Our brand sells play figures and vehicles through toy shops and has them made under contract. For next year's space range we need a hand-worked toy Mars exploration rover, sold with an astronaut and a rock that splits.

1. The child plays one mission: drive up, look round from above, drill the rock open, find a crystal, store it, and help the astronaut aboard. The rover has six wheels, solar panels, a camera, a drill that can also be aimed sideways, a sample bay, a laboratory and pretend cables.
2. No batteries. Whatever the child moves stays where it is left.
3. With everything spread, the rover stands on a shelf space 250 mm long and 180 mm wide. It folds for carrying to 110 mm wide; soft parts may stand out.
4. The bay carries 25 g of finds, and takes a 5 N push while the rover is rolled and turned.
5. A finger drives the drill at least 20 mm, against up to 5 N. Forcing it does no damage. The rock shuts again for the next game.
6. The body clears the floor by 15 mm with the drill raised.
7. The rover alone weighs no more than 220 g.
8. It fits our range: figures stand 72 mm without headgear, and handles, plugs and sockets are 3.6 mm across.
9. Indoor use from age four, to EN 71. Small loose pieces are allowed with the usual warning.
10. 60,000 sets a year, at no more than €7 a set ex works, without tools.
11. The maker is a general toy contractor with moulding, a toolroom, welding, printing and hand assembly. Its suppliers offer springs, screws, wire, pressed and turned metal, blown and formed plastics, rubber, textiles and packaging.

The designer's answer:

**Six legs that must disappear**

Two demands pull against each other: a wide stance in play, and 110 mm when folded. The body is a tub 65 mm wide below and 79 mm across its upper band. Three axles at 30 mm pitch leave 7.4 mm between wheels 22.6 mm across.

A rocker suspension would look right, but it adds pivots and still has to fold. On a floor or table I can do without it. Each leg is one rigid piece with one hinge at the hip, 41.5 mm from the middle and 36.5 mm up. Folding upward fails: the axle lies 25.2 mm below the hip, so the wheels would stand 2 × (41.5 + 25.2 + 11.3) = 156 mm wide. Folding inward by 90° puts the axles 16.3 mm from the middle. Facing tyres keep 10 mm apart, and the hard width falls to 99 mm over the hips.

The legs must also survive being steered by skidding. The bay lies 18.2 mm ahead of the middle axle, so a 5 N push at its middle puts 5 × (1/6 + 18.2 × 30/3600) = 1.6 N on each front wheel. A rover at the 220 g limit adds 0.36 N. If that tyre slides inward with a friction coefficient of 1, it turns the leg by 1.95 × 36.5 = 71 N mm. Friction alone would be a poor lock, so each hip has two sprung acetal cheeks with V ribs that sit in notches in the leg, one pair for open and one for folded. I estimate 120 N mm to leave the open notch; this has to be tested. Vertical load presses the leg onto its stop. Folded, the tub stands on the wheel hubs through six ribs, so a push bypasses the hips.

**Panels inside 180 mm**

The wings hinge 39.6 mm from the middle and are 39 mm wide. Folded over the tub they leave 1.2 mm between them; open, they span 157 mm. I want a second panel on each. Hinged along the outer edge, a 34 mm leaf would make the rover 225 mm wide. Hinged across the rear end, it uses the length that the brief allows: 205 mm from drill knob to leaf tip.

The bay and the laboratory share one lid design, turned end for end. At the rear a ladder swings down to the floor for the astronaut.

A panel must stay where it is put. A wing with its leaf weighs about 15 g, which asks 0.15 × 20 = 3 N mm. Metal springs or friction washers would add pieces and handling. Small moulded pads bow the panel, or the wall beside it, by 0.2 mm instead, for an estimated 15 N mm on a wing. The hinge pins are solid, 2.8 mm in 3.0 mm eyes. One goes in with the panel held askew; only the other snaps.

The ladder weighs 6.5 g, with its centre of mass about 20 mm from the hinge. Without a brake it would stay only shut or down on the floor; to stay anywhere between, it asks 0.065 × 20 = 1.3 N mm. So its two hinge bosses bow the tub's walls outward by 0.2 mm each. At an estimated 3 N a side and a friction coefficient of 0.3, that gives 2 × 0.3 × 3 × 1.8 = 3.2 N mm.

The camera mast pivots on the nose and lies back over the folded wings, its rod 4.5 mm above them when level. Its three tilting joints are C-clips on 4 mm pins, which let go under a hard pull.

**A drill that opens a rock and forgives force**

A lead screw would hold its height by itself, but at 3 mm a turn it needs seven turns for 20 mm. A rack and a nine-tooth pinion of module 0.6 give the full 21.5 mm in about 1.3 turns. The pitch radius is 2.7 mm, so 5 N asks 13.5 N mm. With an estimated drag of 4.6 N mm when new, the finger pushes 18.1/10.2 = 1.8 N at the knob's rim.

A forced knob clicks over a face clutch, at an estimated 45 N mm. That is 45/2.7 = 17 N on the rack. At a pinion tooth's tip it puts 6 × 17 × 1.3/(6 × 0.9²) = 27 MPa on the root, against about 60 for acetal; the root is drawn sharp and needs a fillet. The whole drill swings about the same axis as the knob, so turning the knob could swing it. A sprung tongue in the nose holds it upright with an estimated twice the clutch's torque.

The rock's lid is two halves, each on a peg in one pocket of the plate. Snapped or magnetic halves would need more force or more parts. Here the drill enters the V of the seam 8 mm from the pegs and wedges the halves apart like scissors. With the bit's 3.2 mm radius between them, 2 cos θ + 8 sin θ − 2 = 3.2 gives θ = 25° each, less the play at the pegs. Raised, the bit's tip stands 21.7 mm above the floor and clears the closed rock by 2.2 mm; at its lowest it comes within 0.2 mm of the floor.

**Materials, tools and hands**

At 60,000 sets a year everything is moulded in colour. ABS makes the shells and panels; the tub's walls are 1.9 mm, which helps to keep the mass down. Acetal makes the hip brackets, axle caps, hands, mast clips and the drill's pinion, where a piece has to spring or slide. Tyres are TPE rings, stretched 0.2 mm on the radius over ribbed hubs. Overmoulding would save a hand movement but need two-shot tools. Lamps and visor are polycarbonate, and the crystals clear polystyrene.

The €7 aim settles several layouts. One leg serves all six places, leaf and lid each serve two, and 46 different pieces make a set of 77. There are no screws or metal springs in the toy, and only the silicone hoses may have to come from the rubber supplier. Most pieces draw from two-plate tools; the tub needs four slides for its outside and holes.

The pretend cables are three silicone hoses with 3.6 mm plugs. Silicone should be limp enough not to pull the raised drill down or unfold a leg, which is to be tested.

Inside the astronaut one acetal frame locks legs, arms and head, and acts as their spring. The hands clip onto any 3.6 mm handle. The helmet's peg is 3.6 mm as well. The neck's stud snaps into the same hole from below, and a 5.6 mm hole would leave room for a stout one, but would miss the range's size by 2 mm. So the stud is only 2.5 mm thick, and its barbs catch by 0.35 mm.

Assembly starts with lamps and hip brackets in the tub. Each tyre goes on its hub; each leg snaps into its bracket, and its axle cap then passes through and snaps into the hub. Bay floor, lids, ladder, wings and leaves follow, then the mast from its foot up. The drill is built apart, with its hose, and snapped into the nose, and the two side hoses are plugged in last. A mast clip that comes off goes back by hand. The barbed joints are not meant to be opened, so a broken piece there means a new assembly.

**Check against the brief**

1. Mission: every item named is there; whether the drill opens the rock is to be tested.
2. No batteries: met. Holding poses: to be tested, as the brake torques are estimates. The weakest are the ladder, with 3.2 N mm when new against 1.3 from its weight, and the drill's height. The drill's drag may fall from 1.7 to 0.9 N as the acetal relaxes, against about 0.5 N from weight and hose. If they sink, the ladder's bosses and the pinion's ribs must press harder. The torque of the mast's clips has still to be worked out.
3. Spread size: met, 160 of 180 mm over the wheels and about 220 of 250 mm long at the mast's worst angle. Folded: met, 99 of 110 mm without the hoses.
4. The bay's 25 g is only 0.25 N, far below the 5 N case. That case is to be tested at the hips; a push on the bay's front corner loads one front wheel much more, and in a sideways slide may fold its leg. With the whole push on one wheel, friction turns the leg by (5 + 0.36) × 36.5 = 196 N mm, while the load, 15.9 mm outside the hip, holds it open by 5.36 × 15.9 = 85 N mm. That leaves about 110 N mm against the estimated 120, and a friction coefficient of 1.05 would already use up the difference. So the test must be a sideways slide on the real tyres with 5 N on that corner, and if a leg folds the cheeks must be made stiffer. About 3.3 N sideways at a wheel that carries no load folds its leg, so that a child can fold it; whether a knock may do so too is a question to the buyer.
5. Drill travel: met, 21.5 mm against 20. Force, clutch and rock: to be tested. Shutting the rock: met, as its halves turn on loose pegs and swing back by hand. Aimed anywhere but upright or at its left stop, the drill is held only by its spigot's friction, and may need a second hand under load. That friction must be worked out and brought above the knob's 18 N mm. Unheld, the light rover lifts its nose at about 1.8 × 30/93.5 = 0.6 N, so the child must hold it down for 5 N, which the buyer has still to agree to. The rock should need only about 0.25 N.
6. Floor clearance: met, 20.6 mm under the rear lug against 15.
7. Mass: estimated at 184 g against 220, to be weighed.
8. Range sizes: met for the figure's 72 mm and for the 3.6 mm handles, hose plugs and helmet peg. The slim neck stud's hold on the head, and its friction, are to be tested.
9. EN 71: to be tested, with attention to the snap joints after drops. The small loose pieces need the under-three warning on the pack.
10. Price: not costed; material, moulding and hand assembly must be priced against the €7. Shared pieces, snap assembly and coloured plastic serve it.

The rigid legs have one more cost: on uneven ground some wheels hang free.

design.py (build123d, millimetres) builds the pieces and their assembly, and ends with product, the parts list, where each made piece names the folder of its shop programs. Its other words: bodies: what moves as one, the first standing still; joins: how the copies of a body hold; joints: a tree, each at 0 in the pose drawn; after: joints that move first; loose: taken away before the rest moves; lifted: off the floor for this move; stops: copies that meet at the end of a range; couples: gears, screws, belts and cables; followers: pushed along until they touch; rolls: how it runs on the floor; order: each copy with the way it comes from, and how far; show: about six seconds of the product at work; along: threaded on before the wire is fixed; beside: lies by the product; slings: cloth or cord fast to two bodies; in_place: wound, tied or threaded where it sits; limbs: a latch, tab or flap that bends as part of its piece; carries: the load of its use; yearly: how many are made in a year; spec: the ratings, loads, sizes and flows of such a product; aside: pushed off its place meanwhile; tools: tool points with their payload. Part 1 of 3:

FILE: design.py
"""Toy Mars rover with astronaut and splitting rock. All pieces are injection moulded; hands move every axis."""

import math

from build123d import *


# Moulding and fits. Labels and prints (solar cells, badges, stripes) are left off
WALL = 1.9
DRAFT = 0.7
PLAY = 0.3  # running fit, on diameter
RING = 1.014  # the ring at a peg's root is so many times as wide as its socket
NIP = 0.04  # a split stud or a C is so much tighter than its mate
SLIP = 0.2  # close fit, on diameter; also the room behind a barb
RIB_R, RIB_PROUD = 0.25, 0.1  # crush ribs on pegs that are pressed in once: 0.2 tight, twice the scatter
SPRUNG = 0.12  # how far a split stud, a cheek or a C stays bent aside, to make friction
BOW = 0.2  # how far a brake pad bows a panel or a wall
GAP = 0.15  # end play at each side of a hinge
SNAP = 0.7  # how far a hinge pin lies behind the land of its lead-in groove
PANEL_SNAP = 0.6  # the same for a solar panel, whose other pin goes into a closed eye first
BARB_PLAY = 0.1  # behind a barb that takes a detent's thrust
PLUG_D = 3.6
PLUG_LENGTH = 4
SIDES = (1, -1)

# Tub; +x is the rear, +y the rover's right
TUB_FRONT, TUB_REAR = -41, 49.4
TUB_Y = 32.5
TUB_BOTTOM = 28.5
FLOOR_TOP, FLOOR_REAR = 39, 38.5
BAND_Y, BAND_BOTTOM, BAND_TOP = 39.6, 55.6, 68.3
BAND_INSIDE, BAND_RIM = 37.5, (1, 1.5)
DIVIDER = 1.6
SHELF = 57.6
MIDDLE = 3.5  # of the decks, the wings and the divider
POST_IN, POST_OUT, POST_TOP = 41.7, 44.5, 74
POST_Y = (35.8, 43.3)
LEDGE_Y = 43.8
GUSSET_FACE = [(32.8, 52), (37.4, 55.3, 0.4), (35.6, 56.7, 0.6), (32.8, 56.7)]
NOSE_X, NOSE_WALL = -55, 2.2
NOSE_Z = (40, 68.5)
BULKHEAD = (-45.8, -44)  # second bearing of the drill's spigot
LAMP_Y, LAMP_Z, LAMP_SEAT, LAMP_D, LAMP_STEM_D = 24.3, 59.4, -42.7, 8.6, 4
VALVE_Z = 41
HOSE_SOCKET = (6, 41, 54.4)
BAY_MIDDLE, MAT_HALF, MAT_THICK, STUD_PITCH, STUD_HIGH = -18.2, (19.5, 29.2), 1.2, 6, 0.3
MAT_PEG_Y, MAT_PEG_D = 18, 3

# Legs; knee and ankle are (out, up) from the hip, and the axle lies AXLE_DROP below it. A leg is one rigid piece: its knee and ankle rings are sockets
AXLES = (-30, 0, 30)
HIP_Y, HIP_Z = 41.5, 36.5
KNEE, ANKLE, AXLE_DROP = (19.8, 0.8), (29.8, -10.2), 25.2
FOLD = 90
HIP_PIN_D, HIP_PIN_LENGTH, HIP_HUB_R = 3, 1.6, 3.1
CHEEK_R, CHEEK_IN, CHEEK_OUT, WEB_HALF = 4.8, 4.7, 6.2, 1.2
HIP_RIB, HIP_NOTCH, HIP_FLANK = 0.6, 0.5, 45  # the hip's detent: a V on each cheek, in a shallower one in the leg
PLATE_R, PLATE_THICK, PLATE_SINK = 9.5, 2.9, 0.5
HOOK_X, HOOK_THICK, HOOK_Z, HOOK_REACH, HOOK_BARB = 5, 1.2, (-5.6, -1.4), 6.5, 0.6
RING_R, RING_HALF, LINK_HALF, LINK_DEPTH = 4, 4.1, 3.2, 6
CAGE_R, CAGE_IN, CAGE_OUT = 8.15, 25, 35

# Wheels, measured outward from the cage's outer face
WHEEL_R, TYRE_Z, TYRE_NOTCHES = HIP_Z - AXLE_DROP, (-25.8, -12.4), 36
HUB_R, HUB_FLANGE_R, HUB_FACE = 8.6, 9.6, -10.2
CAP_R, CAP_POCKETS = 8.5, 8
TYRE_STRETCH, HUB_RIBS = 0.2, 12  # stretch on the radius, over a knurl
AXLE_D, STUB_D, BARB_SEAT = 5, 4.2, -21.6  # stub and barb
HUB_END = TYRE_Z[0] + 0.7

# Solar panels
WING_Y, WING_Z = BAND_Y, 70.2
WING_HALF, WING_WIDTH, WING_THICK, WING_PIN_LENGTH = POST_IN - GAP, 39, 3.6, 1.4
EYE_D = 3  # of all six panels; each pin lies against the side of its eye to which the brake pushes it
WING_EDGE = 0.9  # the edge is an oval so many times as deep as high: the brake eases where the wing stands upright
WING_PAD, LID_PAD, PAD_LENGTH, REST_LENGTH = 33, 21, 4, 4  # brake pads from the middle
WAIST_LONG, WAIST_SHORT, WAIST_DEPTH = 15.5, 11.5, 3.7
LEAF_HINGE = (38, 19.6, 3.6)  # on the wing
LEAF_LENGTH, LEAF_HALF, LEAF_THICK, LEAF_PIN_LENGTH = 78.5, 17, 3.2, 1.2
LUG_IN, LUG_THICK, LUG_TOP = 14.4, 3, 6.4
LID_OFFSET, LID_Z = 3, 60.5
LID_LENGTH, LID_HALF, LID_THICK, LID_PIN_LENGTH = 39, BAND_INSIDE - GAP, 3.4, 1.15
LID_TAB, LID_TAB_Y = 45.5, (30, 35.4)
LID_RANGE, LID_STOP, LID_STOP_WIDTH = 97, 4.1, 2.8
LID_REST = LID_Z - LID_THICK / 2
WING_EYE, LEAF_EYE = (WING_Y, WING_Z - SLIP / 2), (LEAF_HINGE[0], LEAF_HINGE[2] - SLIP / 2)
LID_EYES = {end: (MIDDLE + end * (LID_OFFSET - SLIP / 2), LID_Z) for end in SIDES}

# Ladder, about its pivot
LADDER_PIVOT = (43.7, 28.9)
LADDER_PIN_D, LADDER_PIN_LENGTH, LADDER_RANGE = 3, 1.1, 117
LADDER_FACE = [(-4.4, -1.6), (-4.4, 7.6), (7.1, 22.1), (7.1, 41.6)]
LADDER_HALF, LADDER_BACK, LADDER_FOOT = 27.8, 11.3, 6.3
HEX_AF, HEX_FIRST, HEX_PITCH, HEX_ROWS = 3.6, 3.7, 5, (29.1, 34.7)
CATCH_X, CATCH_Y, CATCH_Z, CATCH_BARB = (-0.5, 4.1), (28.2, 29.9), (18.8, 29.4), 0.7
TAB_Y, TAB_END, TAB_HIGH = (28.9, 31.3), 11, 3.6
LADDER_LIP = LADDER_PIVOT[0] + CATCH_X[1] + SLIP

# Mast and camera
MAST_PIVOT = (-46.6, 78.4)
MAST_LENGTH, MAST_D, EYE_R, EYE_HALF = 64.5, 3.7, 3.4, 2.4
CROSS_PIN_D = 4
FORK_R, FORK_HALF = 4.3, 4.6
KNUCKLE_LENGTH, KNUCKLE_R, KNUCKLE_HALF, KNUCKLE_HEAD = 12, 3.8, 6.2, 2.8
PLATFORM_R, PLATFORM_THICK, PLATFORM_AT, PLATFORM_HUB = 8, 2, (-4.3, 6.8), 2.1
PAN_D = 3.8
TUBE_D, TUBE_BORE, TUBE_Y, TUBE_Z, TUBE_X = 7.6, 5, 6.3, 7.2, (-6.8, 8.4)

# Drill, about the point where the knob's axis meets the column's
DRILL_AT = (-63.5, 0, 55.6)
HOUSING_R, HOUSING_Z, HOUSING_FRONT, HOUSING_BACK = 8.7, (-22.6, 20.4), -10.5, NOSE_X - DRILL_AT[0] - GAP
SPIGOT_D, SPIGOT_BORE, SWING, SWING_LUG_R, SWING_LUG_D = 9, 6.4, 90, 7.9, 2.6
SPIGOT_SEAT = BULKHEAD[1] - DRILL_AT[0] + BARB_PLAY
TONGUE_HALF, TONGUE_THICK, TONGUE_ROOT, TONGUE_SLIT = 3.2, 1.6, -5.6, 1.2  # the spring of the upright detent, in the nose
DETENT_Z, DETENT_DEPTH, DETENT_FLANK = (-15.5, -13.5), 0.8, 30
BOSS_Y, BOSS_Z = 14.5, 12.8
HANDLE_X, HANDLE_Y = 2.3, -17
COLUMN_R, COLUMN_Z, COLUMN_TOP, RAIL_X, RAIL_Y = 5.3, (-24.6, 48.7), 52.2, (2.2, 5), 6.3
GUIDE_HALF, GUIDE_RELIEF = 10, 6.6  # the sleeve fits closely only round the pinion
FEED = (-8.5, 13)
MODULE, TEETH, SHIFT, ADDENDUM, BACKLASH = 0.6, 9, 0.35, 0.9, 0.12  # pinion
PITCH_R = MODULE * TEETH / 2
SLOT_FLOOR, SLOT_SIDE, SLOT_Z = 2.2, -3.75, (-21, 45.2)
JOURNAL_D, PILOT_D = 9, 3
PILOT_SLIT = [(4.4, 0.5), (HOUSING_BACK + 2, 0.7)]  # (x, half width): it opens toward the tip, so that the barbs can close
FLANGE_R, FLANGE_X = 8, -12.2
CLUTCH_R, CLUTCH_THICK, SPOKE_HALF, CLUTCH_DEPTH, CLUTCH_FLANK, CLUTCH_NOTCHES = 5.8, 1, 2, 0.5, 30, 12
PRONG_D, PRONG_BORE, PRONG_HALF, PRONG_BARB, PRONG_X = 5.3, 3.2, 1.6, 0.45, (-8, -6.6)
PRONG_SLOT = PRONG_D / 2 + PRONG_BARB + 0.1
TEETH_X, JOURNAL_X = (-5.2, SLOT_FLOOR - 0.4), (-9.6, -6.7)
KNOB_R, KNOB_X, KNOB_WEB, KNOB_RIBS = 10.2, (-21, FLANGE_X - PLAY), 1.7, 24
BIT_LENGTH, BIT_PEG_D, BIT_RIDGES = 22.3, 5, 7
BIT_RING = 1.02  # the column's thick end bears a tighter ring

# Hoses
HOSE_D, HOSE_RIB, HOSE_PITCH, BELL_D, HOSE_TILT = 3.9, 0.3, 1.3, 5.6, 35
HOSE_RING = 0.35  # the soft ring on a plug is so much larger than its socket

# Astronaut, standing at z = 0 and facing -y
FIGURE_HIP, FIGURE_SHOULDER, NECK_TOP, HELMET_Z = 30.5, 51.8, 55.5, 68.3
LAP = FIGURE_HIP + 4.6  # the torso is open to here, so that the figure can sit
TORSO_HALF, TORSO_DEPTH, SHOULDER_X = 10.3, 6.3, 11
TORSO_WALL, HARNESS, HEM = 1.6, 0.3, FIGURE_HIP - 3.5
STANCE, BOOT_TOP, CROWN = 6.8, 10.5, 72
# Inside the torso a frame locks legs, arms and head, and is the spring that keeps their poses
FRAME_HALF, FRAME_WALL, FRAME_BAR, HIP_HALF, HIP_EYE_D = 3.3, 1.3, (44.5, 46.5), 7.1, 2.6
SHOULDER_D, GROOVE_D, GROOVE_X, STUB_END = 4, 2.6, (5.9, 7.4), 4.5
NECK_D, NECK_LENGTH, COLLAR_D, CROWN_D = 2.7, 8, 5.5, PLUG_D
NECK_BARB, NECK_SLIT = 0.35, (0.5, 0.7)  # the barbs fit the helmet's socket; the slit's half width at root and tip
CHEST_Z, BACK_Z = 45, 46
WRIST, ELBOW_BEND, HAND_X, HAND_REACH, ARM_THICK, ARM_WALL = (-3, -20), 30, 2.4, 4.4, 6.1, 1.7
WRIST_D, WRIST_LENGTH, WRIST_BARB = 3, 3.6, 0.4
WRIST_SLIT = (0.5, 0.75)  # half width at root and tip: it opens toward the tip, so that the barbs can close
GUARD_AT, GUARD_PEG = (-1, -16.5), (-0.8, 0.8, -0.3, 2.1, 0.5)  # the oblong peg can't turn
# The grabber is one moulding. Its ring is the spring, which the thumb lever opens
GRABBER_PIVOT, GRABBER_RING, GRABBER_OPEN = (-4.3, -11.2), (2.5, 3.6), 10
HELMET_R, COLLAR_R, VISOR_THICK, EAR_R, EAR_PIN_D = 14, 11.2, 1.3, 4.2, 2.6
EAR_X = HELMET_R + 0.2
EAR_RIM_X, EAR_BOSS_R = HELMET_R - 0.4, 3  # the boss lies under the visor's ear
VISOR_EDGE = [(-24, 17.5), (0, 1.2), (0, -1.2), (-24, -27)]

# Rock, seen from above where it lies
ROCK_AT, ROCK_TOP, ROCK_LEAN, HOLLOW_FLOOR = (-95, 35), 11.5, 0.7, 3.7
ROCK = [(-27, -33), (-23, -36.5), (5, -45.5), (22, -41), (25, -37.5), (31, -19), (34, 1), (31.5, 23), (21, 30), (19, 36), (18, 46), (12, 54),
    (-3, 49.5), (-10, 48.5), (-17, 41), (-28, 20), (-25, 18), (-32.5, -1), (-32, -24)]
# The hollow has no cusp at the drill's spot, so that the bit can sink in
HOLLOW = [(-18, -10), (-1, 1), (8, 4.8), (17, 4.5), (18.5, 0.6), (23, -0.4), (26, -12.7), (13.8, -22), (5, -27.8), (0, -31), (-9.5, -29), (-16.5, -18)]
STONES = [(-23, 8.2, 5.2, 20), (7.5, 46.5, 5, 70)]  # x, y, radius, turn
SLAB, SLAB_HIGH = ([(-9, 13.5), (10, 10.5), (30.5, 9), (30, 20.5), (9, 20.7)], [(3, 16), (27.5, 14), (27.5, 18.5), (10, 18.8)]), 2.2
# The rock's lid is two halves that lie shut over the hollow, each on a peg in the plate's pocket. The bit enters the V of their seam
# close to the pegs, and swings them open like scissors. Pegs and pocket
SEAM_AT, SEAM_TURN, DRILL_SPOT = (12.4, -27.3), 33, 8
HALF_PEG_X, HALF_PEG_D, HALF_PEG_LENGTH = 2, 3, 2
# Each half's foot, shoulder and crown, with the seam along y and the pegs on y = 0
HALF_LEVELS, SEAM_LEAN = (0, 4.5, 8), 25
SEAM_V = [z * math.tan(math.radians(SEAM_LEAN)) for z in HALF_LEVELS]
HALVES = {
    -1: ([(0, 0), (2.2, -3), (19.5, 1.5), (26.5, 15.5), (23.5, 30), (11.5, 39), (0, 39)],
        [(SEAM_V[1], 1), (3.4, -0.7), (18, 3.3), (24.2, 14.9), (21.8, 28.7), (10.7, 37), (SEAM_V[1], 37)],
        [(SEAM_V[2], 3), (16.4, 6), (18.6, 14.7), (15.6, 24.3), (7.7, 28), (SEAM_V[2], 26)]),
    1: ([(0, 0), (2.2, -3), (11.5, -2.1), (24, 2), (29, 17.5), (22.5, 28), (10.5, 34.5), (0, 34.5)],
        [(SEAM_V[1], 1), (3.4, -0.7), (11.3, 0), (22.7, 3.6), (27.3, 17.4), (21.3, 26.5), (10.4, 32.5), (SEAM_V[1], 32.5)],
        [(SEAM_V[2], 3), (15.7, 7.4), (19.9, 16.8), (16.3, 23.5), (9.5, 27), (SEAM_V[2], 27)])}
HALF_NOTCHES = {-1: [(9, 37.6, 90), (20.3, 6.8, -25), (11, 1.5, -75)], 1: [(25.5, 20.3, 30), (13, 0.3, -75)]}  # x, y, way they open

WING_RAISED = {-1: 10, 1: -1}
LID_OPEN = 78.5
MAST_LEAN = 34.5
KNUCKLE_DIP = 12
HEAD_DIP, CAMERA_TURN = 3, 7
ARM_SWING, HAND_TWIST, TABLET_TURN = {-1: 14, 1: 22}, {-1: -8, 1: 28}, 60
FIGURE_AT, RED_SAMPLE_AT = (-88, 66.3), (-12, 11)
AMBER_SAMPLE_AT = (0.5, -11)  # from the rock's middle

ADD, CUT, KEEP = Mode.ADD, Mode.SUBTRACT, Mode.INTERSECT


# ---------------------------------------------------------------- features
# A sketch square to "x" is drawn in (y, z), to "y" in (x, z), to "z" in (x, y). A corner is (u, v) or (u, v, radius).


def point(axis, u, v, level):
    return Vector(*{"x": (level, u, v), "y": (u, level, v), "z": (u, v, level)}[axis])


def rect(u0, u1, v0, v1, r=0):
    return [(u0, v0, r), (u1, v0, r), (u1, v1, r), (u0, v1, r)]


def disc(u, v, r):
    return [(u, v, r)]


def polar(r, angle, u=0, v=0):
    return u + r * math.cos(math.radians(angle)), v + r * math.sin(math.radians(angle))


def turned(corners, angle, u=0, v=0):
    c, s = polar(1, angle)
    return [(u + p[0] * c - p[1] * s, v + p[0] * s + p[1] * c, *p[2:]) for p in corners]


def flipped(corners, su=1, sv=1):
    return [(su * p[0], sv * p[1], *p[2:]) for p in corners]


def symmetric(half, su=1, sv=1):
    return half + flipped(half, su, sv)[::-1]


def hexagon(u, v, across_flats):
    return [polar(across_flats / math.sqrt(3), 30 + 60 * k, u, v) for k in range(6)]


def sketch(axis, corners, level, inset=0):
    """The face inside the corners at that level, drawn in all round by inset. One corner gives a circle."""
    if len(corners) == 1:
        u, v, r = corners[0]
        return Face(Wire.make_circle(r - inset, Plane(point(axis, u, v, level), point(axis, 1, 0, 0), point(axis, 0, 0, 1))))
    flat = [Vector(c[0], c[1]) for c in corners]
    hand = math.copysign(1, sum(a.cross(b).Z for a, b in zip(flat, flat[1:] + flat[:1])))
    bends = []
    for k, corner in enumerate(corners):
        a, b = (flat[k] - flat[k - 1]).normalized(), (flat[(k + 1) % len(flat)] - flat[k]).normalized()
        bend = math.atan2(a.cross(b).Z, a.dot(b))
        at = flat[k] + Vector(-a.Y - b.Y, a.X + b.X) * (hand * inset / (1 + a.dot(b)))
        r = max(corner[2] - math.copysign(1, bend * hand) * inset, 0.1) if len(corner) > 2 and corner[2] else 0
        run = r * math.tan(abs(bend) / 2)
        crown = at + (b - a).normalized() * (r / math.cos(bend / 2) - r) if r else at
        bends.append([point(axis, p.X, p.Y, level) for p in (at - a * run, crown, at + b * run)])
    edges = []
    for (start, crown, end), (following, _, _) in zip(bends, bends[1:] + bends[:1]):
        if (end - start).length > 1e-6:
            edges.append(Edge.make_three_point_arc(start, crown, end))
        if (following - end).length > 1e-6:
            edges.append(Edge.make_line(end, following))
    return Face(Wire(edges))


def prism(axis, corners, start, end, mode=ADD):
    """A straight extrusion from one level to another."""
    return extrude(sketch(axis, corners, start), abs(end - start), dir=point(axis, 0, 0, end - start), mode=mode)


def block(x, y, z, mode=ADD):
    return prism("z", rect(*x, *y), *z, mode)


def pad(axis, corners, start, end, parting=None, mode=ADD, draft=DRAFT):
    """A drafted extrusion, true to size at the parting (or its start). Away from there a boss narrows and a pocket widens."""
    parting = start if parting is None else parting
    slope = math.tan(math.radians(draft)) * (-1 if mode == CUT else 1)
    levels = [start, parting, end] if min(start, end) < parting < max(start, end) else [start, end]
    return loft([sketch(axis, corners, h, slope * abs(h - parting)) for h in levels], ruled=True, mode=mode)


def pillow(axis, corners, levels, mode=ADD):
    """A loft through one outline, drawn in by each (level, inset)."""
    return loft([sketch(axis, corners, level, inset) for level, inset in levels], ruled=True, mode=mode)


def fin(axis, corners, start, end, pull, parting, mode=ADD):
    """An extrusion across the mould's pull, whose two end faces are drafted from the parting."""
    (start, end), reach = sorted((start, end)), 1 + max(abs(point(axis, c[0], c[1], 0).dot(point(pull, 0, 0, 1)) - parting) + sum(c[2:])
        for c in corners)
    lean = reach * math.tan(math.radians(DRAFT)) * (-1 if mode == CUT else 1)
    section = [(start, parting), (start + lean, parting + reach), (end - lean, parting + reach), (end, parting), (end - lean, parting - reach),
        (start + lean, parting - reach)]
    third = ({"x", "y", "z"} - {axis, pull}).pop()
    roof = prism(third, section if axis < pull else [p[::-1] for p in section], -200, 200, Mode.PRIVATE)
    add(prism(axis, corners, start - 2, end + 2, Mode.PRIVATE) & roof, mode=mode)


def spin(axis, centre, profile, mode=ADD):
    """A revolve of corners (radius, level) about the line along axis through centre."""
    seat = Plane(point(axis, *centre, 0), point(axis, 1, 0, 0), point(axis, 0, 0, 1))
    return revolve(seat * sketch("y", profile, 0), Axis(seat.origin, seat.z_dir), mode=mode)


def pin(axis, centre, d, root, tip, lead=0.3):
    """A pin or peg with a lead-in chamfer."""
    back = tip - math.copysign(lead, tip - root)
    spin(axis, centre, [(0, root), (d / 2, root), (d / 2, back), (d / 2 - lead, tip), (0, tip)])


def ribs(axis, centre, d, root, tip, angles=(0, 90, 180, 270), proud=RIB_PROUD):
    """Slim ribs along a pin, which stand proud of its socket's diameter d."""
    back = tip - math.copysign(0.3, tip - root)
    for angle in angles:
        spin(axis, polar(d / 2 + proud - RIB_R, angle, *centre), [(0, root), (RIB_R, root), (RIB_R, back), (0.08, tip), (0, tip)])


def peg(axis, centre, d, root, mouth, tip, lead=0.3, tight=RING):
    """A peg for a socket of diameter d. Its core slips in, its ribs grip, and a short ring is tight in the socket's mouth."""
    way, full, slim = math.copysign(1, tip - root), d * tight / 2, (d - SLIP) / 2
    ring = mouth + way * min(0.7, abs(tip - mouth) / 3)
    spin(axis, centre, [(0, root), (full, root), (full, ring), (slim, ring + way * 0.25), (slim, tip - way * lead), (slim - lead, tip), (0, tip)])
    ribs(axis, centre, d, root, tip - way * lead)


def sprung_end(axis, centre, d, seat, length, angles):
    """Behind its barb a split stud fills its bore d, and a rib on each arm keeps that arm bent aside."""
    pin(axis, centre, d + NIP, seat, seat + length, 0.15)
    ribs(axis, centre, d, seat - math.copysign(0.2, length), seat + length + math.copysign(0.1, length), angles, SPRUNG)


def hinge_pins(axis, root, face, length):
    """A panel's two solid pins, which reach so far into the faces that hold their eyes."""
    for side in SIDES:
        pin(axis, (0, 0), EYE_D - SLIP, side * root, side * (face + length), 0.1)


def vee(tip, base, flank):
    """A detent's tooth or notch in (level, across), whose flanks rise from its base by that angle."""
    half = abs(tip - base) / math.tan(math.radians(flank))
    return [(base, -half), (tip, 0, 0.4), (base, half)]


def open_to_c(centre, d, half, angle):
    """Opens an eye along y to a C that clips over a pin; the bead at each tip stays sprung against it."""
    bead, r = 0.5, d / 2
    out, across = polar(r + bead - SPRUNG, 68)
    hole("y", centre, d - NIP, -half - 1, half + 1)
    prism("y", turned(symmetric([(0, across - 0.3), (out, across - 0.3), (out + 4, across + 0.9)], sv=-1), angle, *centre), -half - 1, half + 1, CUT)
    for side in SIDES:
        prism("y", turned(disc(out, side * across, bead), angle, *centre), -half + 0.1, half - 0.1)


def hole(axis, centre, d, start, end):
    prism(axis, disc(*centre, d / 2), start, end, CUT)


def countersink(axis, centre, d, face, depth):
    spin(axis, centre, [(0, face - depth), (d / 2 + 2 * abs(depth), face - depth), (d / 2 - abs(depth), face + 2 * depth), (0, face + 2 * depth)],
        CUT)


def lead_in(axis, centre, d, face, depth, angle, length, snap=SNAP):
    """The groove along which a pin of that depth slides to its eye: up a ramp, and over a land that is the snap."""
    way, crest = math.copysign(1, depth), d / 2 + 0.3
    groove = lambda start: turned(symmetric([(start, d / 2 - 0.02 + 0.06 * start), (length, d / 2 - 0.02 + 0.06 * length)], sv=-1), angle, *centre)
    land = face + depth - way * snap
    prism(axis, groove(0), face - way * 0.2, land, CUT)
    loft([sketch(axis, groove(crest), land), sketch(axis, groove(crest + 1.8 * snap), face + depth)], ruled=True, mode=CUT)


def split_barb(axis, centre, d, seat, length, barb, width, across):
    """The barbed tip of a snap stud, trimmed to width along the axis named across so that it passes its hole when squeezed."""
    land = seat + math.copysign(0.4, length)
    tip = spin(axis, centre, [(0, seat), (d / 2 + barb, seat), (d / 2 + barb, land), (d / 2 - 0.3, seat + length), (0, seat + length)], Mode.PRIVATE)
    middle = point(axis, *centre, 0).dot(point(across, 0, 0, 1))
    add(tip & prism(across, rect(-99, 99, -99, 99), middle - width / 2, middle + width / 2, Mode.PRIVATE))


# ---------------------------------------------------------------- tub


def hip_plate(x, z, r):
    """The D of a hip bracket, whose foot is flush with the tub's lower edge."""
    foot = z - (HIP_Z - TUB_BOTTOM) - (r - PLATE_R)
    return [(x - r + 0.12, foot), (x + r - 0.12, foot), (x + r, z), (x + r, z + r, r), (x - r, z + r, r), (x - r, z)]


def hook_window(x):
    return rect(x - HOOK_X - SLIP / 2, x + HOOK_X + SLIP / 2, HIP_Z + HOOK_Z[0] - SLIP / 2, HIP_Z + HOOK_Z[1] + SLIP / 2)


def ridge(u, foot, top):
    """A low round-topped brake pad, in (across, level)."""
    return [(u - 0.9, foot), (u + 0.9, foot), (u + 0.9, top - 0.3), (u, top + 0.06, 0.8), (u - 0.9, top - 0.3)]


def swing_track():
    """The half-round track in the nose whose ends stop the drill's swing."""
    span, z, half = SWING + math.degrees(SWING_LUG_D / 2 / SWING_LUG_R), DRILL_AT[2], (SWING_LUG_D + PLAY) / 2
    rims = [[polar(r, 90 - span, 0, z), *[(*polar(r / math.cos(math.radians(span / 4)), 90 + span * k / 4, 0, z), r) for k in (-3, -1, 1, 3)],
        polar(r, 90 + span, 0, z)] for r in (SWING_LUG_R + half, SWING_LUG_R - half)]
    return rims[0] + rims[1][::-1]


def make_tub():
    """The right half is built and mirrored."""
    inner, front, under, rim = TUB_Y - WALL, TUB_FRONT + WALL, FLOOR_TOP - WALL, LID_REST - 0.1
    (low, high), (post_in, post_out) = NOSE_Z, POST_Y
    with BuildPart() as tub:
        # Hull: a narrow lower box with a lug for the ladder, and a wider band above it
        prism("y", [(TUB_FRONT, TUB_BOTTOM), (39.9, TUB_BOTTOM), (42, 20.6, 2), (TUB_REAR, 20.6, 1.5), (TUB_REAR + 0.6, rim), (TUB_FRONT, rim)], 0,
            TUB_Y)
        prism("x", [(0, BAND_BOTTOM - 0.5), (TUB_Y - 1, BAND_BOTTOM - 0.5), (BAND_Y, BAND_BOTTOM, 0.8), (BAND_Y, BAND_TOP), (0, BAND_TOP)],
            TUB_FRONT, MIDDLE + POST_IN + 1)

        # Rooms: under the lids, sample bay, laboratory, and the skirt that takes the folded wheels
        pad("z", rect(front, MIDDLE + POST_IN + 2, -1, BAND_INSIDE), SHELF, 80, mode=CUT)
        block((MIDDLE + POST_IN, 60), (TUB_Y - 0.6, TUB_Y + 1), (SHELF, 62), CUT)
        pad("z", rect(front + 0.25, MIDDLE - 1.05, -5, inner - 0.1, 1), FLOOR_TOP, SHELF + 0.5, mode=CUT)
        pad("z", rect(MIDDLE + 1.05, 70, -5, inner - 0.1, 1), FLOOR_TOP, 62, mode=CUT)
        pad("z", rect(front, 70, -5, inner - 0.1, 1), under, 15, mode=CUT)
        block((FLOOR_REAR, 70), (-1, inner - 0.1), (under, FLOOR_TOP), CUT)
        # The divider rises between the two lids, and leaves the band free to give way to their pins. A rib on the band stops them
        divider = (MIDDLE - DIVIDER / 2, MIDDLE + DIVIDER / 2)
        pad("z", rect(*divider, -1, inner - 0.5), SHELF - 1, LID_Z + 2.4)
        pad("z", rect(*divider, BAND_INSIDE - LID_STOP_WIDTH, BAND_INSIDE + 0.8), SHELF - 1, LID_Z + LID_STOP)
        pad("z", rect(front - 0.5, FLOOR_REAR - 1, -0.6, 0.6), under + 0.1, under - 3)  # floor rib
        # Folded, the tub stands with these ribs on the wheels' hubs, so that a load passes by the hips
        for x in AXLES:
            y = HIP_Y - AXLE_DROP
            pad("z", rect(x - HUB_R + 1.1, x + HUB_R - 1.1, y - 0.7, y + 0.7), under + 0.1, HIP_Z - CAGE_OUT - HUB_END)

        # Front: brow, framed panel, a gap under the nose, and the hollow nose that carries mast and drill
        prism("z", [(TUB_FRONT + 1, 0), (TUB_FRONT + 1, post_in), (TUB_FRONT - 0.5, post_in), (-46.3, 32), (-46.3, 14), (NOSE_X, 10.6), (NOSE_X, 0)],
            high - WALL, high)
        pad("z", [(TUB_FRONT + 0.1, 7.6), (TUB_FRONT + 0.1, 28.6), (-45.3, 28.6), (-45.3, 13.3), (-53.9, 9.9), (-53.9, 7.6)], high - 0.4, high + 1,
            mode=CUT, draft=10)
        prism("z", [(TUB_FRONT + 1, 0), (TUB_FRONT + 1, 15), (-45.5, 13.6), (NOSE_X, 10), (NOSE_X, 0)], low, low + WALL)
        prism("z", [(TUB_FRONT + 1, 0), (TUB_FRONT + 1, 11.8), (NOSE_X, 9.8), (NOSE_X, 0)], low + 0.5, high - 0.5)
        prism("x", [(9, TUB_BOTTOM), (TUB_Y, TUB_BOTTOM), (TUB_Y, 54), (TUB_Y - 1.4, 54), (TUB_Y - 1.4, TUB_BOTTOM + 1.4), (11.4, TUB_BOTTOM + 1.4),
            (11.4, low + 1), (9, low + 1)], TUB_FRONT + 0.5, TUB_FRONT - 1.2)
        pad("x", rect(-10, 10, 20, low), front + 0.5, -60, mode=CUT)
        pad("z", symmetric([(NOSE_X + NOSE_WALL, 8.1), (BULKHEAD[0] - 0.2, 8.7)], sv=-1), high - WALL, low - 1, mode=CUT, draft=0.6)
        pad("z", symmetric([(BULKHEAD[1], 8.9), (TUB_FRONT - 0.3, 9.5)], sv=-1), high - WALL, low - 1, mode=CUT, draft=0.6)
        pad("z", rect(BULKHEAD[0] - 1, BULKHEAD[1] + 1, -8.8, 8.8), DRILL_AT[2] - SPIGOT_D / 2 - WALL, low - 1, mode=CUT)
        pad("z", disc(MAST_PIVOT[0], 0, 3.2), high - 1, high - PLUG_LENGTH - 2.4)

        # Lamp seat, with pipes and a valve wheel in relief
        prism("x", disc(LAMP_Y, LAMP_Z, 4), TUB_FRONT + 0.5, LAMP_SEAT)
        spin("z", (TUB_FRONT + 0.1, LAMP_Y), [(0, 44.8), (1.7, 44.8), (1.7, 46.2), (1.3, 46.2), (1.3, 53), (1.7, 53), (1.7, 54.2), (1.3, 54.2),
            (1.3, 56), (0, 56)])
        spin("y", (TUB_FRONT + 0.1, LAMP_Z), [(0, 10.8), (1.2, 10.8), (1.2, 12.8), (1.7, 12.8), (1.7, 14), (1.2, 14), (1.2, 21), (0, 21)])
        proud = TUB_FRONT - 1.3
        spin("x", (LAMP_Y, VALVE_Z), [(0, TUB_FRONT + 0.5), (4.4, TUB_FRONT + 0.5), (4.4, proud, 0.5), (3.2, proud, 0.5), (3.2, TUB_FRONT - 0.2),
            (1.5, TUB_FRONT - 0.2), (1.5, proud, 0.5), (0, proud)])
        for angle in (0, 60, 120):
            prism("x", turned(rect(-3.6, 3.6, -0.45, 0.45), angle, LAMP_Y, VALVE_Z), TUB_FRONT, TUB_FRONT - 0.7)
        hole("x", (LAMP_Y, LAMP_Z), LAMP_STEM_D, LAMP_SEAT - 1, front + 0.5)

        # Corner posts with the wing's eyes; eyes and rests for the lids
        for end in SIDES:
            inside, outside = MIDDLE + end * POST_IN, MIDDLE + end * (POST_OUT + 0.1)
            fin("x", [(post_in, BAND_BOTTOM - 0.2), (post_out - 1.8, BAND_BOTTOM - 0.2, 0.8), (post_out, 66), (post_out - 0.1, POST_TOP, 1.6),
                (post_in + 0.3, POST_TOP, 1.6)], inside, outside, "z", WING_Z - 12)
            prism("x", [(post_in + 1.3, 57.2, 0.5), (post_out - 2.9, 57.2, 0.5), (post_out - 1.2, 66), (post_out - 1.3, POST_TOP - 1.2, 0.8),
                (post_in + 1.5, POST_TOP - 1.2, 0.8)], outside - end * 0.6, outside + end, CUT)
            hole("x", WING_EYE, EYE_D, inside - end * 0.1, outside + end)
            hole("y", LID_EYES[end], EYE_D, BAND_INSIDE - 0.5, BAND_Y + 1)  # the bay lid's eye goes through
            block((MIDDLE + end * 31, MIDDLE + end * 33), (TUB_Y - 0.5, BAND_INSIDE + 0.3), (SHELF - 0.5, LID_REST))
        # Only a wing's front pin snaps
        lead_in("x", WING_EYE, EYE_D, MIDDLE - POST_IN, -WING_PIN_LENGTH, 90, 5, PANEL_SNAP)
        # Gusset under the rear post, with a sunk face
        corner = prism("z", [(MIDDLE + POST_IN, TUB_Y - 1), (TUB_REAR + 0.3, TUB_Y - 1), (TUB_REAR + 0.3, TUB_Y + 0.2),
            (MIDDLE + POST_OUT - 0.1, post_in + 1), (MIDDLE + POST_OUT - 0.1, BAND_Y), (MIDDLE + POST_IN, BAND_Y)], 40, SHELF, Mode.PRIVATE)
        add(corner & prism("x", [(TUB_Y - 1, 49.8), (BAND_Y - 0.1, BAND_BOTTOM - 0.1), (post_in + 0.5, SHELF), (TUB_Y - 1, SHELF)], 40, 60,
            Mode.PRIVATE))
        pad("x", GUSSET_FACE, MIDDLE + POST_OUT - 0.5, TUB_REAR + 2, mode=CUT)

        # Rim and ledge that carry the open wing, hose socket, label frame and pipe
        prism("x", rect(BAND_Y - 0.2, BAND_Y + BAND_RIM[0], BAND_TOP - BAND_RIM[1], BAND_TOP), MIDDLE - POST_IN - 0.5, MIDDLE + POST_IN + 0.5)
        loft([sketch("y", [(MIDDLE - half, BAND_TOP), (MIDDLE + half, BAND_TOP), (MIDDLE + half, BAND_TOP - BAND_RIM[1]), (MIDDLE, BAND_TOP - drop),
            (MIDDLE - half, BAND_TOP - BAND_RIM[1])], y) for y, half, drop in ((BAND_Y - 0.2, 17, 4.4), (LEDGE_Y, 11, 1.8))], ruled=True)
        pad("z", turned(symmetric([(14.4, BAND_Y + 0.2), (10.2, LEDGE_Y - 0.9)], su=-1), 0, MIDDLE), BAND_TOP - 0.4, BAND_TOP + 1, mode=CUT, draft=10)
        for end in SIDES:
            # A corbel beside each pin stops the wing where it can't bow; a pad under its edge is the brake
            prism("x", [(BAND_Y - 0.2, BAND_TOP), (post_out - 0.4, BAND_TOP), (post_out - 0.4, BAND_TOP - 1.2), (BAND_Y - 0.2, BAND_TOP - 4.4)],
                MIDDLE + end * (POST_IN - REST_LENGTH), MIDDLE + end * (POST_IN + 0.5))
            brake = MIDDLE + end * WING_PAD
            prism("x", ridge(WING_Y, BAND_TOP - 0.2, WING_Z - WING_THICK / 2 + BOW), brake - PAD_LENGTH / 2, brake + PAD_LENGTH / 2)
        x, mouth, z = HOSE_SOCKET
        pad("y", disc(x, z, 3.1), TUB_Y - 0.5, mouth)
        hole("y", (x, z), PLUG_D, TUB_Y + 0.5, mouth + 1)
        prism("y", rect(-31.5, -14.5, 46.8, 54.4, 0.6), TUB_Y - 0.5, TUB_Y + 0.6)
        prism("y", rect(-30.5, -15.5, 47.7, 53.5), TUB_Y + 0.3, TUB_Y + 1, CUT)
        prism("y", [(-13, 49.6), (-4, 49.6, 2), (-4, 54), (-5.2, 54), (-5.2, 50.8, 0.8), (-13, 50.8)], TUB_Y - 0.5, TUB_Y + 0.6)

        # Seats of the hip brackets: a shallow D, and a window and two ribs for the hooks
        for x in AXLES:
            prism("y", hip_plate(x, HIP_Z, PLATE_R + 0.1), TUB_Y - PLATE_SINK, TUB_Y + 1, CUT)
            for end in SIDES:
                pad("z", rect(x + end * (HOOK_X + SLIP / 2), x + end * (HOOK_X + 1.55), TUB_Y - PLATE_SINK - HOOK_REACH, inner + 0.5), under + 0.1,
                    HIP_Z + HOOK_Z[0] - 0.6)
            prism("y", hook_window(x), inner - 0.5, TUB_Y, CUT)

        # Ladder: its eye, and the lip for its catch
        hole("y", LADDER_PIVOT, LADDER_PIN_D, inner - 1, TUB_Y + 1)
        lead_in("y", LADDER_PIVOT, LADDER_PIN_D, inner, LADDER_PIN_LENGTH, 0, 10)
        block((LADDER_LIP, TUB_REAR), (CATCH_Y[1] + 0.2, inner + 0.5), (SHELF - 1.6, SHELF + 0.8))

        hole("z", (BAY_MIDDLE, MAT_PEG_Y), MAT_PEG_D, under - 1, FLOOR_TOP + 1)
        split(bisect_by=Plane.XZ, keep=Keep.BOTTOM)
        mirror(about=Plane.XZ)
        # Each lid's barrel rubs on a rib, and keeps the divider bowed away from it
        for end in SIDES:
            pad("z", rect(MIDDLE, MIDDLE + end * (LID_OFFSET - LID_THICK / 2 + BOW), -end * LID_PAD - 1, -end * LID_PAD + 1), FLOOR_TOP - 0.5,
                LID_Z + 0.25, LID_Z, draft=-DRAFT)
            # Only the pin on the side of its tab snaps
            lead_in("y", LID_EYES[end], EYE_D, -end * BAND_INSIDE, -end * LID_PIN_LENGTH, 90, 9, PANEL_SNAP)
        prism("z", peg_outline(MAST_PIVOT[0], PLUG_D), high - PLUG_LENGTH - 0.6, high + 1, CUT)
        hole("x", (0, DRILL_AT[2]), SPIGOT_D, NOSE_X - 1, BULKHEAD[1] + 0.5)
        countersink("x", (0, DRILL_AT[2]), SPIGOT_D, NOSE_X, 0.4)
        prism("x", swing_track(), NOSE_X - 1, NOSE_X + 1.1, CUT)
        # A tongue in the nose springs its tooth into the drill's notch, and holds the drill upright against the knob
        root = DRILL_AT[2] + TONGUE_ROOT
        pad("z", rect(NOSE_X + TONGUE_THICK, NOSE_X + NOSE_WALL + 1, -TONGUE_HALF - 0.5, TONGUE_HALF + 0.5), root - 0.5, low - 1, mode=CUT, draft=0.6)
        for side in SIDES:
            prism("x", rect(side * TONGUE_HALF, side * (TONGUE_HALF + TONGUE_SLIT), low - 1, root, 0.5), NOSE_X - 1, NOSE_X + NOSE_WALL + 0.5, CUT)
        prism("z", vee(NOSE_X - GAP - DETENT_DEPTH, NOSE_X + 0.05, DETENT_FLANK), *(DRILL_AT[2] + z for z in DETENT_Z))
        pad("z", rect(-50, front + 1, LID_TAB_Y[0] - 0.4, post_in - 0.05), LID_REST, 80, mode=CUT)  # notch for the bay lid's tab
    return tub.part


def peg_outline(x, d):
    """A round peg or its socket, with one flat against turning."""
    r = d / 2
    return [(x - r, -r, r), (x + 0.75 * r, -r, 0.4 * r), (x + 0.75 * r, r, 0.4 * r), (x - r, r, r)]


def make_bay_floor():
    """The studded floor of the sample bay."""
    x, y = MAT_HALF
    studs = [(i * STUD_PITCH / 2, j * STUD_PITCH / 2) for i in range(-5, 6) for j in range(-8, 9) if (i + j) % 2]
    with BuildPart() as floor:
        prism("z", rect(-x, x, -y, y, 1), 0, MAT_THICK)
        add([prism("z", disc(*stud, 1.4), MAT_THICK - 0.1, MAT_THICK + STUD_HIGH, Mode.PRIVATE) for stud in studs])
        for side in SIDES:
            peg("z", (0, side * MAT_PEG_Y), MAT_PEG_D, 0.5, 0, -WALL - 0.6)
    return floor.part


def make_lamp():
    """Along z from its seat; the stem is hollow."""
    r = LAMP_D / 2
    with BuildPart() as lamp:
        spin("z", (0, 0), [(0, 0), (r, 0), (r - 0.1, 2.4, 0.6), (3.2, 2.5), (2.9, 2.1), (2.6, 2.6), (1.8, 2.6), (1.5, 2.2), (1.2, 2.7), (0, 2.7)])
        peg("z", (0, 0), LAMP_STEM_D, 0.1, 0, -3.3)
        pad("z", disc(0, 0, 0.9), 0.4, -4, mode=CUT)
    return lamp.part


# ---------------------------------------------------------------- legs and wheels


def make_hip_bracket():
    """About the hip, +y outward."""
    back = TUB_Y - PLATE_SINK - HIP_Y
    with BuildPart() as bracket:
        fin("y", hip_plate(0, 0, PLATE_R), back, back + PLATE_THICK - 0.7, "z", 0)
        fin("y", [(-8.3, -7.9), (8.3, -7.9), (8.5, 0), (8.5, 8.5, 8.5), (-8.5, 8.5, 8.5), (-8.5, 0)], back + 1, back + PLATE_THICK, "z", 0)
        fin("x", rect(back + 1, -HIP_HUB_R - PLAY, -CHEEK_R, CHEEK_R), -0.75, 0.75, "z", 0)
        for side in SIDES:
            fin("x", [(back + 1, -CHEEK_R), (CHEEK_R, -CHEEK_R, CHEEK_R), (CHEEK_R, CHEEK_R, CHEEK_R), (back + 1, CHEEK_R)], side * CHEEK_IN,
                side * CHEEK_OUT, "z", 0)
            pin("x", (0, 0), HIP_PIN_D - SLIP, side * (CHEEK_IN + 0.5), side * (CHEEK_IN - HIP_PIN_LENGTH), 0.1)
            pin("x", (0, 0), 2.8, side * (CHEEK_OUT - 0.5), side * (CHEEK_OUT + 0.35))
            # The cheek springs this rib into the leg's notches, so that a skidding tyre can't tuck the leg under
            pad("z", flipped(vee(CHEEK_IN - HIP_RIB, CHEEK_IN + 0.2, HIP_FLANK), side), -HIP_HUB_R, HIP_HUB_R, 0)
            # Snap hook
            seat = back - HOOK_REACH - SLIP
            hook = [(HOOK_X, back + 0.5), (HOOK_X, seat), (HOOK_X + HOOK_BARB, seat), (HOOK_X + HOOK_BARB, seat - 0.4), (HOOK_X - 0.3, seat - 2),
                (HOOK_X - HOOK_THICK, seat - 2), (HOOK_X - HOOK_THICK, back + 0.5)]
            prism("z", flipped(hook, side), *HOOK_Z)
    return bracket.part

def make_leg():
    """About the hip, +y outward; the same piece serves both sides."""
    hood, clear, hub, web = CHEEK_R + 1.8, CHEEK_R + 0.2, CHEEK_IN, HIP_HUB_R - 0.5
    with BuildPart() as leg:
        # The hood's tip lands on the bracket's cheeks and fin when the leg is open
        pad("x", [(-6.2, CHEEK_R - 0.04), (-4.6, CHEEK_R - 0.04), (-3.4, clear), (clear, clear, clear), (clear, -5.4), (hood, -5.4, 0.5),
            (hood, hood, hood), (-4.5, hood), (-4.7, hood + 1.3, 0.4), (-6.2, hood + 1.3, 0.4)], -CHEEK_OUT, CHEEK_OUT, 0)
        pad("x", [(-5, hood - 0.5), (hood - 0.5, hood - 0.5, hood - 0.5), (hood - 0.5, -3), (hood + 0.6, -3), (hood + 0.6, hood + 0.6, hood + 0.6),
            (-5, hood + 0.6)], -LINK_HALF - 0.1, LINK_HALF + 0.1, 0)
        prism("x", [(-web, -web, web), (clear + 0.5, -web), (clear + 0.5, clear + 0.5, clear + 0.5), (-web, clear + 0.5)], -WEB_HALF, WEB_HALF)
        pad("x", disc(0, 0, HIP_HUB_R), -hub, hub, 0)

        # Thigh and shin are I-beams with a window; the neck drops to the wheel's cage
        spans = [((hood - 0.6, KNEE[1] - 0.4), KNEE, 1.8), (KNEE, ANKLE, RING_R + 0.1)]
        for (y0, z0), (y1, z1), start in spans:
            length, angle = math.hypot(y1 - y0, z1 - z0), math.degrees(math.atan2(z1 - z0, y1 - y0))
            pad("x", turned(rect(0, length, -LINK_DEPTH / 2, LINK_DEPTH / 2), angle, y0, z0), -LINK_HALF, LINK_HALF, 0)
            for side in SIDES:
                pad("x", turned(rect(start, length - RING_R - 0.1, -LINK_DEPTH / 2 + 1.1, LINK_DEPTH / 2 - 1.1), angle, y0, z0), side * 0.7,
                    side * 5, mode=CUT)
            prism("x", turned(rect(length - RING_R - 4.2, length - RING_R - 1.2, -0.9, 0.9), angle, y0, z0), -1, 1, CUT)
        pad("x", rect(ANKLE[0] - 3.3, ANKLE[0] + 3.5, -AXLE_DROP + 5.5, ANKLE[1]), -LINK_HALF, LINK_HALF, 0)
        pad("x", [polar(3, 0, *ANKLE), polar(6.2, 38, *ANKLE) + (0.5,), polar(3, 85, *ANKLE)], -LINK_HALF - 0.3, LINK_HALF + 0.3, 0)
        for ring in (KNEE, ANKLE):
            pad("x", disc(*ring, RING_R), -RING_HALF, RING_HALF, 0)
        fin("y", disc(0, -AXLE_DROP, CAGE_R), CAGE_IN, CAGE_OUT, "x", 0)
        pad("x", rect(CAGE_IN + 1.8, CAGE_OUT - 1.8, -AXLE_DROP - 4.4, -AXLE_DROP + 4.4, 0.4), -10, 10, 0, CUT)
        for side in SIDES:
            pad("x", rect(ANKLE[0] - 2.1, ANKLE[0] + 2.3, -AXLE_DROP + 6, ANKLE[1] - RING_R - 0.1), side * 0.7, side * 9, mode=CUT)
            pad("x", rect(ANKLE[0] - 2.1, ANKLE[0] + 2.3, -AXLE_DROP - 10, -AXLE_DROP - 6), side * 0.7, side * 9, mode=CUT)
            lead_in("x", (0, 0), HIP_PIN_D, side * CHEEK_IN, -side * HIP_PIN_LENGTH, 180, 5)
            # The cheek's rib stays sprung in one notch when the leg is open, and in the other when it is folded
            notch = prism("z", flipped(vee(hub - HIP_NOTCH, hub + 0.2, HIP_FLANK), side), -HIP_HUB_R - 0.2, HIP_HUB_R + 0.2, Mode.PRIVATE)
            add([Rot(angle, 0, 0) * notch for angle in (0, FOLD)], mode=CUT)
            # The knee's star socket grips a standard plug
            pad("x", [p for k in range(6) for p in turned([(PLUG_D / 2 + 0.04, -0.45), (PLUG_D / 2 + 0.04, 0.45), polar(2.8, 15), polar(2.8, 45)],
                60 * k, *KNEE)], side * 2, side * 5, mode=CUT)
        pad("x", disc(*ANKLE, 2.7), -5, 5, 0, CUT)
        pad("x", disc(*KNEE, PLUG_D / 2 - 0.01), -2.1, 2.1, 0, CUT)
        pad("x", disc(0, 0, HIP_PIN_D / 2 - 0.04), -5, 5, 0, CUT)
        hole("y", (0, -AXLE_DROP), AXLE_D + PLAY, CAGE_IN - 1, CAGE_OUT + 1)
    return leg.part


def make_axle_cap():
    """Along z, outward from the leg's cage."""
    with BuildPart() as cap:
        spin("z", (0, 0), [(0, GAP), (AXLE_D / 2, GAP), (CAP_R, GAP + 0.1), (CAP_R, 1.9, 0.5), (4.4, 3.3), (3.5, 3.3), (3.2, 1.6), (0, 1.6)])
        for k in range(CAP_POCKETS):
            pad("z", turned([(4.7, -0.6, 0.3), (7, -1.3, 0.4), (7, 1.3, 0.4), (4.7, 0.6, 0.3)], 360 * (k + 0.5) / CAP_POCKETS), 1.3, 4, mode=CUT,
                draft=3)
        pin("z", (0, 0), AXLE_D, 1, HUB_FACE)
        prism("z", disc(0, 0, STUB_D / 2), HUB_FACE + 1, BARB_SEAT)
        split_barb("z", (0, 0), STUB_D, BARB_SEAT, -2.2, 0.4, 3, "x")
        prism("x", rect(-0.7, 0.7, -26, -13, 0.6), -5, 5, CUT)
        prism("x", rect(-0.7, 0.7, -9, -1.4, 0.6), -5, 5, CUT)  # cores the journal
    return cap.part


def make_wheel_hub():
    inner = HUB_END
    with BuildPart() as hub:
        spin("z", (0, 0), [(0, HUB_FACE), (HUB_FLANGE_R, HUB_FACE, 0.7), (HUB_FLANGE_R, TYRE_Z[1], 0.3), (HUB_R, TYRE_Z[1]),
            (HUB_R - 0.11, inner + 0.5), (HUB_R - 0.6, inner), (0, inner)])
        ribs("z", (0, 0), 2 * HUB_R, TYRE_Z[1] + 0.5, inner + 1, range(0, 360, 360 // HUB_RIBS), 0.08)
        spin("z", (0, 0), [(3.6, HUB_FACE + 1), (7.1, HUB_FACE + 1), (6.85, inner + 1.7), (4.7, inner + 1.7), (4.6, BARB_SEAT + 1.5),
            (3.75, BARB_SEAT + 1.5)], CUT)
        spin("z", (0, 0), [(0, HUB_FACE + 1), (STUB_D / 2 + 0.5, HUB_FACE + 1), (STUB_D / 2 + 0.5, HUB_FACE + 0.3),
            (STUB_D / 2 + 0.12, HUB_FACE - 0.3), (STUB_D / 2 + 0.02, BARB_SEAT + SLIP), (3.1, BARB_SEAT + SLIP), (3.2, inner - 1), (0, inner - 1)],
            CUT)
        spin("z", (0, 0), [(4.6, inner - 1), (6.2, inner - 1), (6, inner + 0.4), (4.8, inner + 0.4)], CUT)
    return hub.part


def make_tyre():
    z0, z1 = TYRE_Z
    with BuildPart() as tyre:
        spin("z", (0, 0), [(HUB_R - TYRE_STRETCH, z1), (WHEEL_R - 0.15, z1, 1.1), (WHEEL_R, (z0 + z1) / 2), (WHEEL_R - 0.15, z0, 1.1),
            (HUB_R - TYRE_STRETCH - 0.12, z0)])
        for face, way in ((z0, 1), (z1, -1)):
            add([prism("z", turned(rect(WHEEL_R - 1.3, WHEEL_R + 1, -0.4, 0.4), 360 * k / TYRE_NOTCHES), face - way, face + way * 0.5, Mode.PRIVATE)
                for k in range(TYRE_NOTCHES)], mode=CUT)
    return tyre.part


# ---------------------------------------------------------------- solar panels


def waisted(x0, x1, half, middle, r):
    """A panel's outline about its long axis, drawn in at the waist."""
    return symmetric([(x0, half, r), (middle - WAIST_LONG, half), (middle - WAIST_SHORT, half - WAIST_DEPTH),
        (middle + WAIST_SHORT, half - WAIST_DEPTH), (middle + WAIST_LONG, half), (x1, half, r)], sv=-1)


def panel(corners, thick, oval=1):
    """A plate about z = 0 with half-round edges, or oval ones."""
    rim = [polar(thick / 2, a) for a in range(-90, 91, 15)]
    pillow("z", corners, [(z, oval * (thick / 2 - out)) for out, z in rim])


def label_field(corners, rim, face, depth):
    """The sunk field that takes a printed label."""
    pillow("z", corners, [(face + math.copysign(0.1, face), rim), (face - math.copysign(depth, face), rim + depth)], CUT)


def make_wing(side):
    """About its hinge, lying open toward that side."""
    top, nose = WING_THICK / 2, WING_EDGE * WING_THICK / 2
    x, middle, z = LEAF_HINGE
    with BuildPart() as wing:
        edge = turned(waisted(-WING_HALF, WING_HALF, (WING_WIDTH + nose) / 2, 0, 0), 0, 0, (WING_WIDTH - nose) / 2)
        panel(edge, WING_THICK, WING_EDGE)
        for face in (top, -top):
            label_field(edge, 3.4, face, 0.7)
        for end in SIDES:
            prism("x", disc(0, 0, nose - 0.05), end * (WING_HALF - 3), end * POST_IN)
            # Lugs for the leaf; their eyes go through
            face = middle + end * LUG_IN
            fin("y", [(x - 3.2, 0.5), (x + 3.1, 0.5), (x + 3, LUG_TOP, 1.2), (x - 3, LUG_TOP, 1.2)], face, face + end * LUG_THICK, "z", 0)
            hole("y", LEAF_EYE, EYE_D, face - end * 0.1, face + end * (LUG_THICK + 1))
            # The leaf's stops
            pad("z", rect(WING_HALF - 1.8, WING_HALF - 0.05, face - end * 1.5, face - end * (1.5 + REST_LENGTH)), 0, z - LEAF_THICK / 2)
        # Only the leaf's outer pin snaps. Its groove opens to the rear, so that the stop pries it against the closed side of its eye
        lead_in("y", LEAF_EYE, EYE_D, middle + LUG_IN, LEAF_PIN_LENGTH, 0, 4, PANEL_SNAP)
        prism("y", ridge(x, top - 0.9, z - LEAF_THICK / 2 + BOW), middle - PAD_LENGTH / 2, middle + PAD_LENGTH / 2)  # the leaf's brake
        hinge_pins("x", WING_HALF - 1, POST_IN, WING_PIN_LENGTH)
        # The tooth that centres the shut leaf
        pad("z", rect(-WING_HALF + 1, -WING_HALF + 3, middle - 2.2, middle + 2.2), 0.5, 4.6, draft=3)
        if side < 0:
            mirror(about=Plane.XZ, mode=Mode.REPLACE)
    return wing.part


def make_right_wing():
    return make_wing(1)


def make_left_wing():
    return make_wing(-1)


def make_leaf():
    """About its hinge, lying shut toward -x."""
    top, neck = LEAF_THICK / 2, LUG_IN - GAP
    with BuildPart() as leaf:
        half = waisted(-LEAF_LENGTH, 0, LEAF_HALF, -LEAF_HINGE[0], 0)[:5]
        edge = symmetric(half + [(-8, LEAF_HALF), (-3.6, neck), (top, neck)], sv=-1)
        panel(edge, LEAF_THICK)
        field = symmetric([(-LEAF_LENGTH + 1.5, LEAF_HALF)] + half[1:] + [(-8, LEAF_HALF), (-1, LEAF_HALF - 5)], sv=-1)
        for face in (top, -top):
            label_field(field, 2.6, face, 0.5)
        # The bar at the free end rests on the lid when the wing is folded
        pad("z", rect(-LEAF_LENGTH + 1.3, -LEAF_LENGTH + 3.7, -LEAF_HALF + 1.3, LEAF_HALF - 1.3, 0.6), 0.8,
            WING_Z - LEAF_HINGE[2] - LID_Z - LID_THICK / 2, draft=4)
        pad("z", rect(-LEAF_LENGTH - 2, -LEAF_LENGTH + 2.1, -2.5, 2.5), -2, 6, 0, CUT)
        block((-LEAF_LENGTH + 4, -LEAF_LENGTH + 6), (-1.5, 1.5), (-0.5, WING_THICK / 2 - 0.7 - LEAF_HINGE[2]))  # stands on the wing
        for side in SIDES:
            spin("y", (0, 0), flipped([(0, neck - 3), (top - 0.05, neck - 3), (top - 0.05, neck - 0.02), (0, neck - 0.02)], sv=side))
        hinge_pins("y", neck - 1, LUG_IN, LEAF_PIN_LENGTH)
    return leaf.part


def make_lid():
    """About its hinge, lying shut toward -x. Turned end for end it is the laboratory's roof."""
    top, (tab_in, tab_out) = LID_THICK / 2, LID_TAB_Y
    with BuildPart() as lid:
        edge = [(0, -LID_HALF), (0, LID_HALF), (-LID_LENGTH + 2, LID_HALF, 0.5), (-LID_LENGTH + 2, tab_out), (-LID_TAB, tab_out, 0.8),
            (-LID_TAB, tab_in, 0.8), (-LID_LENGTH, tab_in), (-LID_LENGTH, -tab_out, 0.5), (-LID_LENGTH + 2, -tab_out),
            (-LID_LENGTH + 2, -LID_HALF, 0.5)]
        prism("z", edge, -top, top)
        prism("y", disc(0, 0, top), -LID_HALF, LID_HALF)
        label_field(rect(-LID_LENGTH + 1.5, -1.2, -LID_HALF, LID_HALF), 2.8, top, 0.8)
        loft([sketch("z", rect(-LID_LENGTH + 0.05 + lean, -LID_LENGTH + 1.75 - lean, y0, y1), z)
            for z, lean, y0, y1 in ((-top + 0.1, 0, -26, 26.8), (-top - 3.6, 0.08, -22, 26.2))], ruled=True)
        hinge_pins("y", LID_HALF - 1, BAND_INSIDE, LID_PIN_LENGTH)
    return lid.part
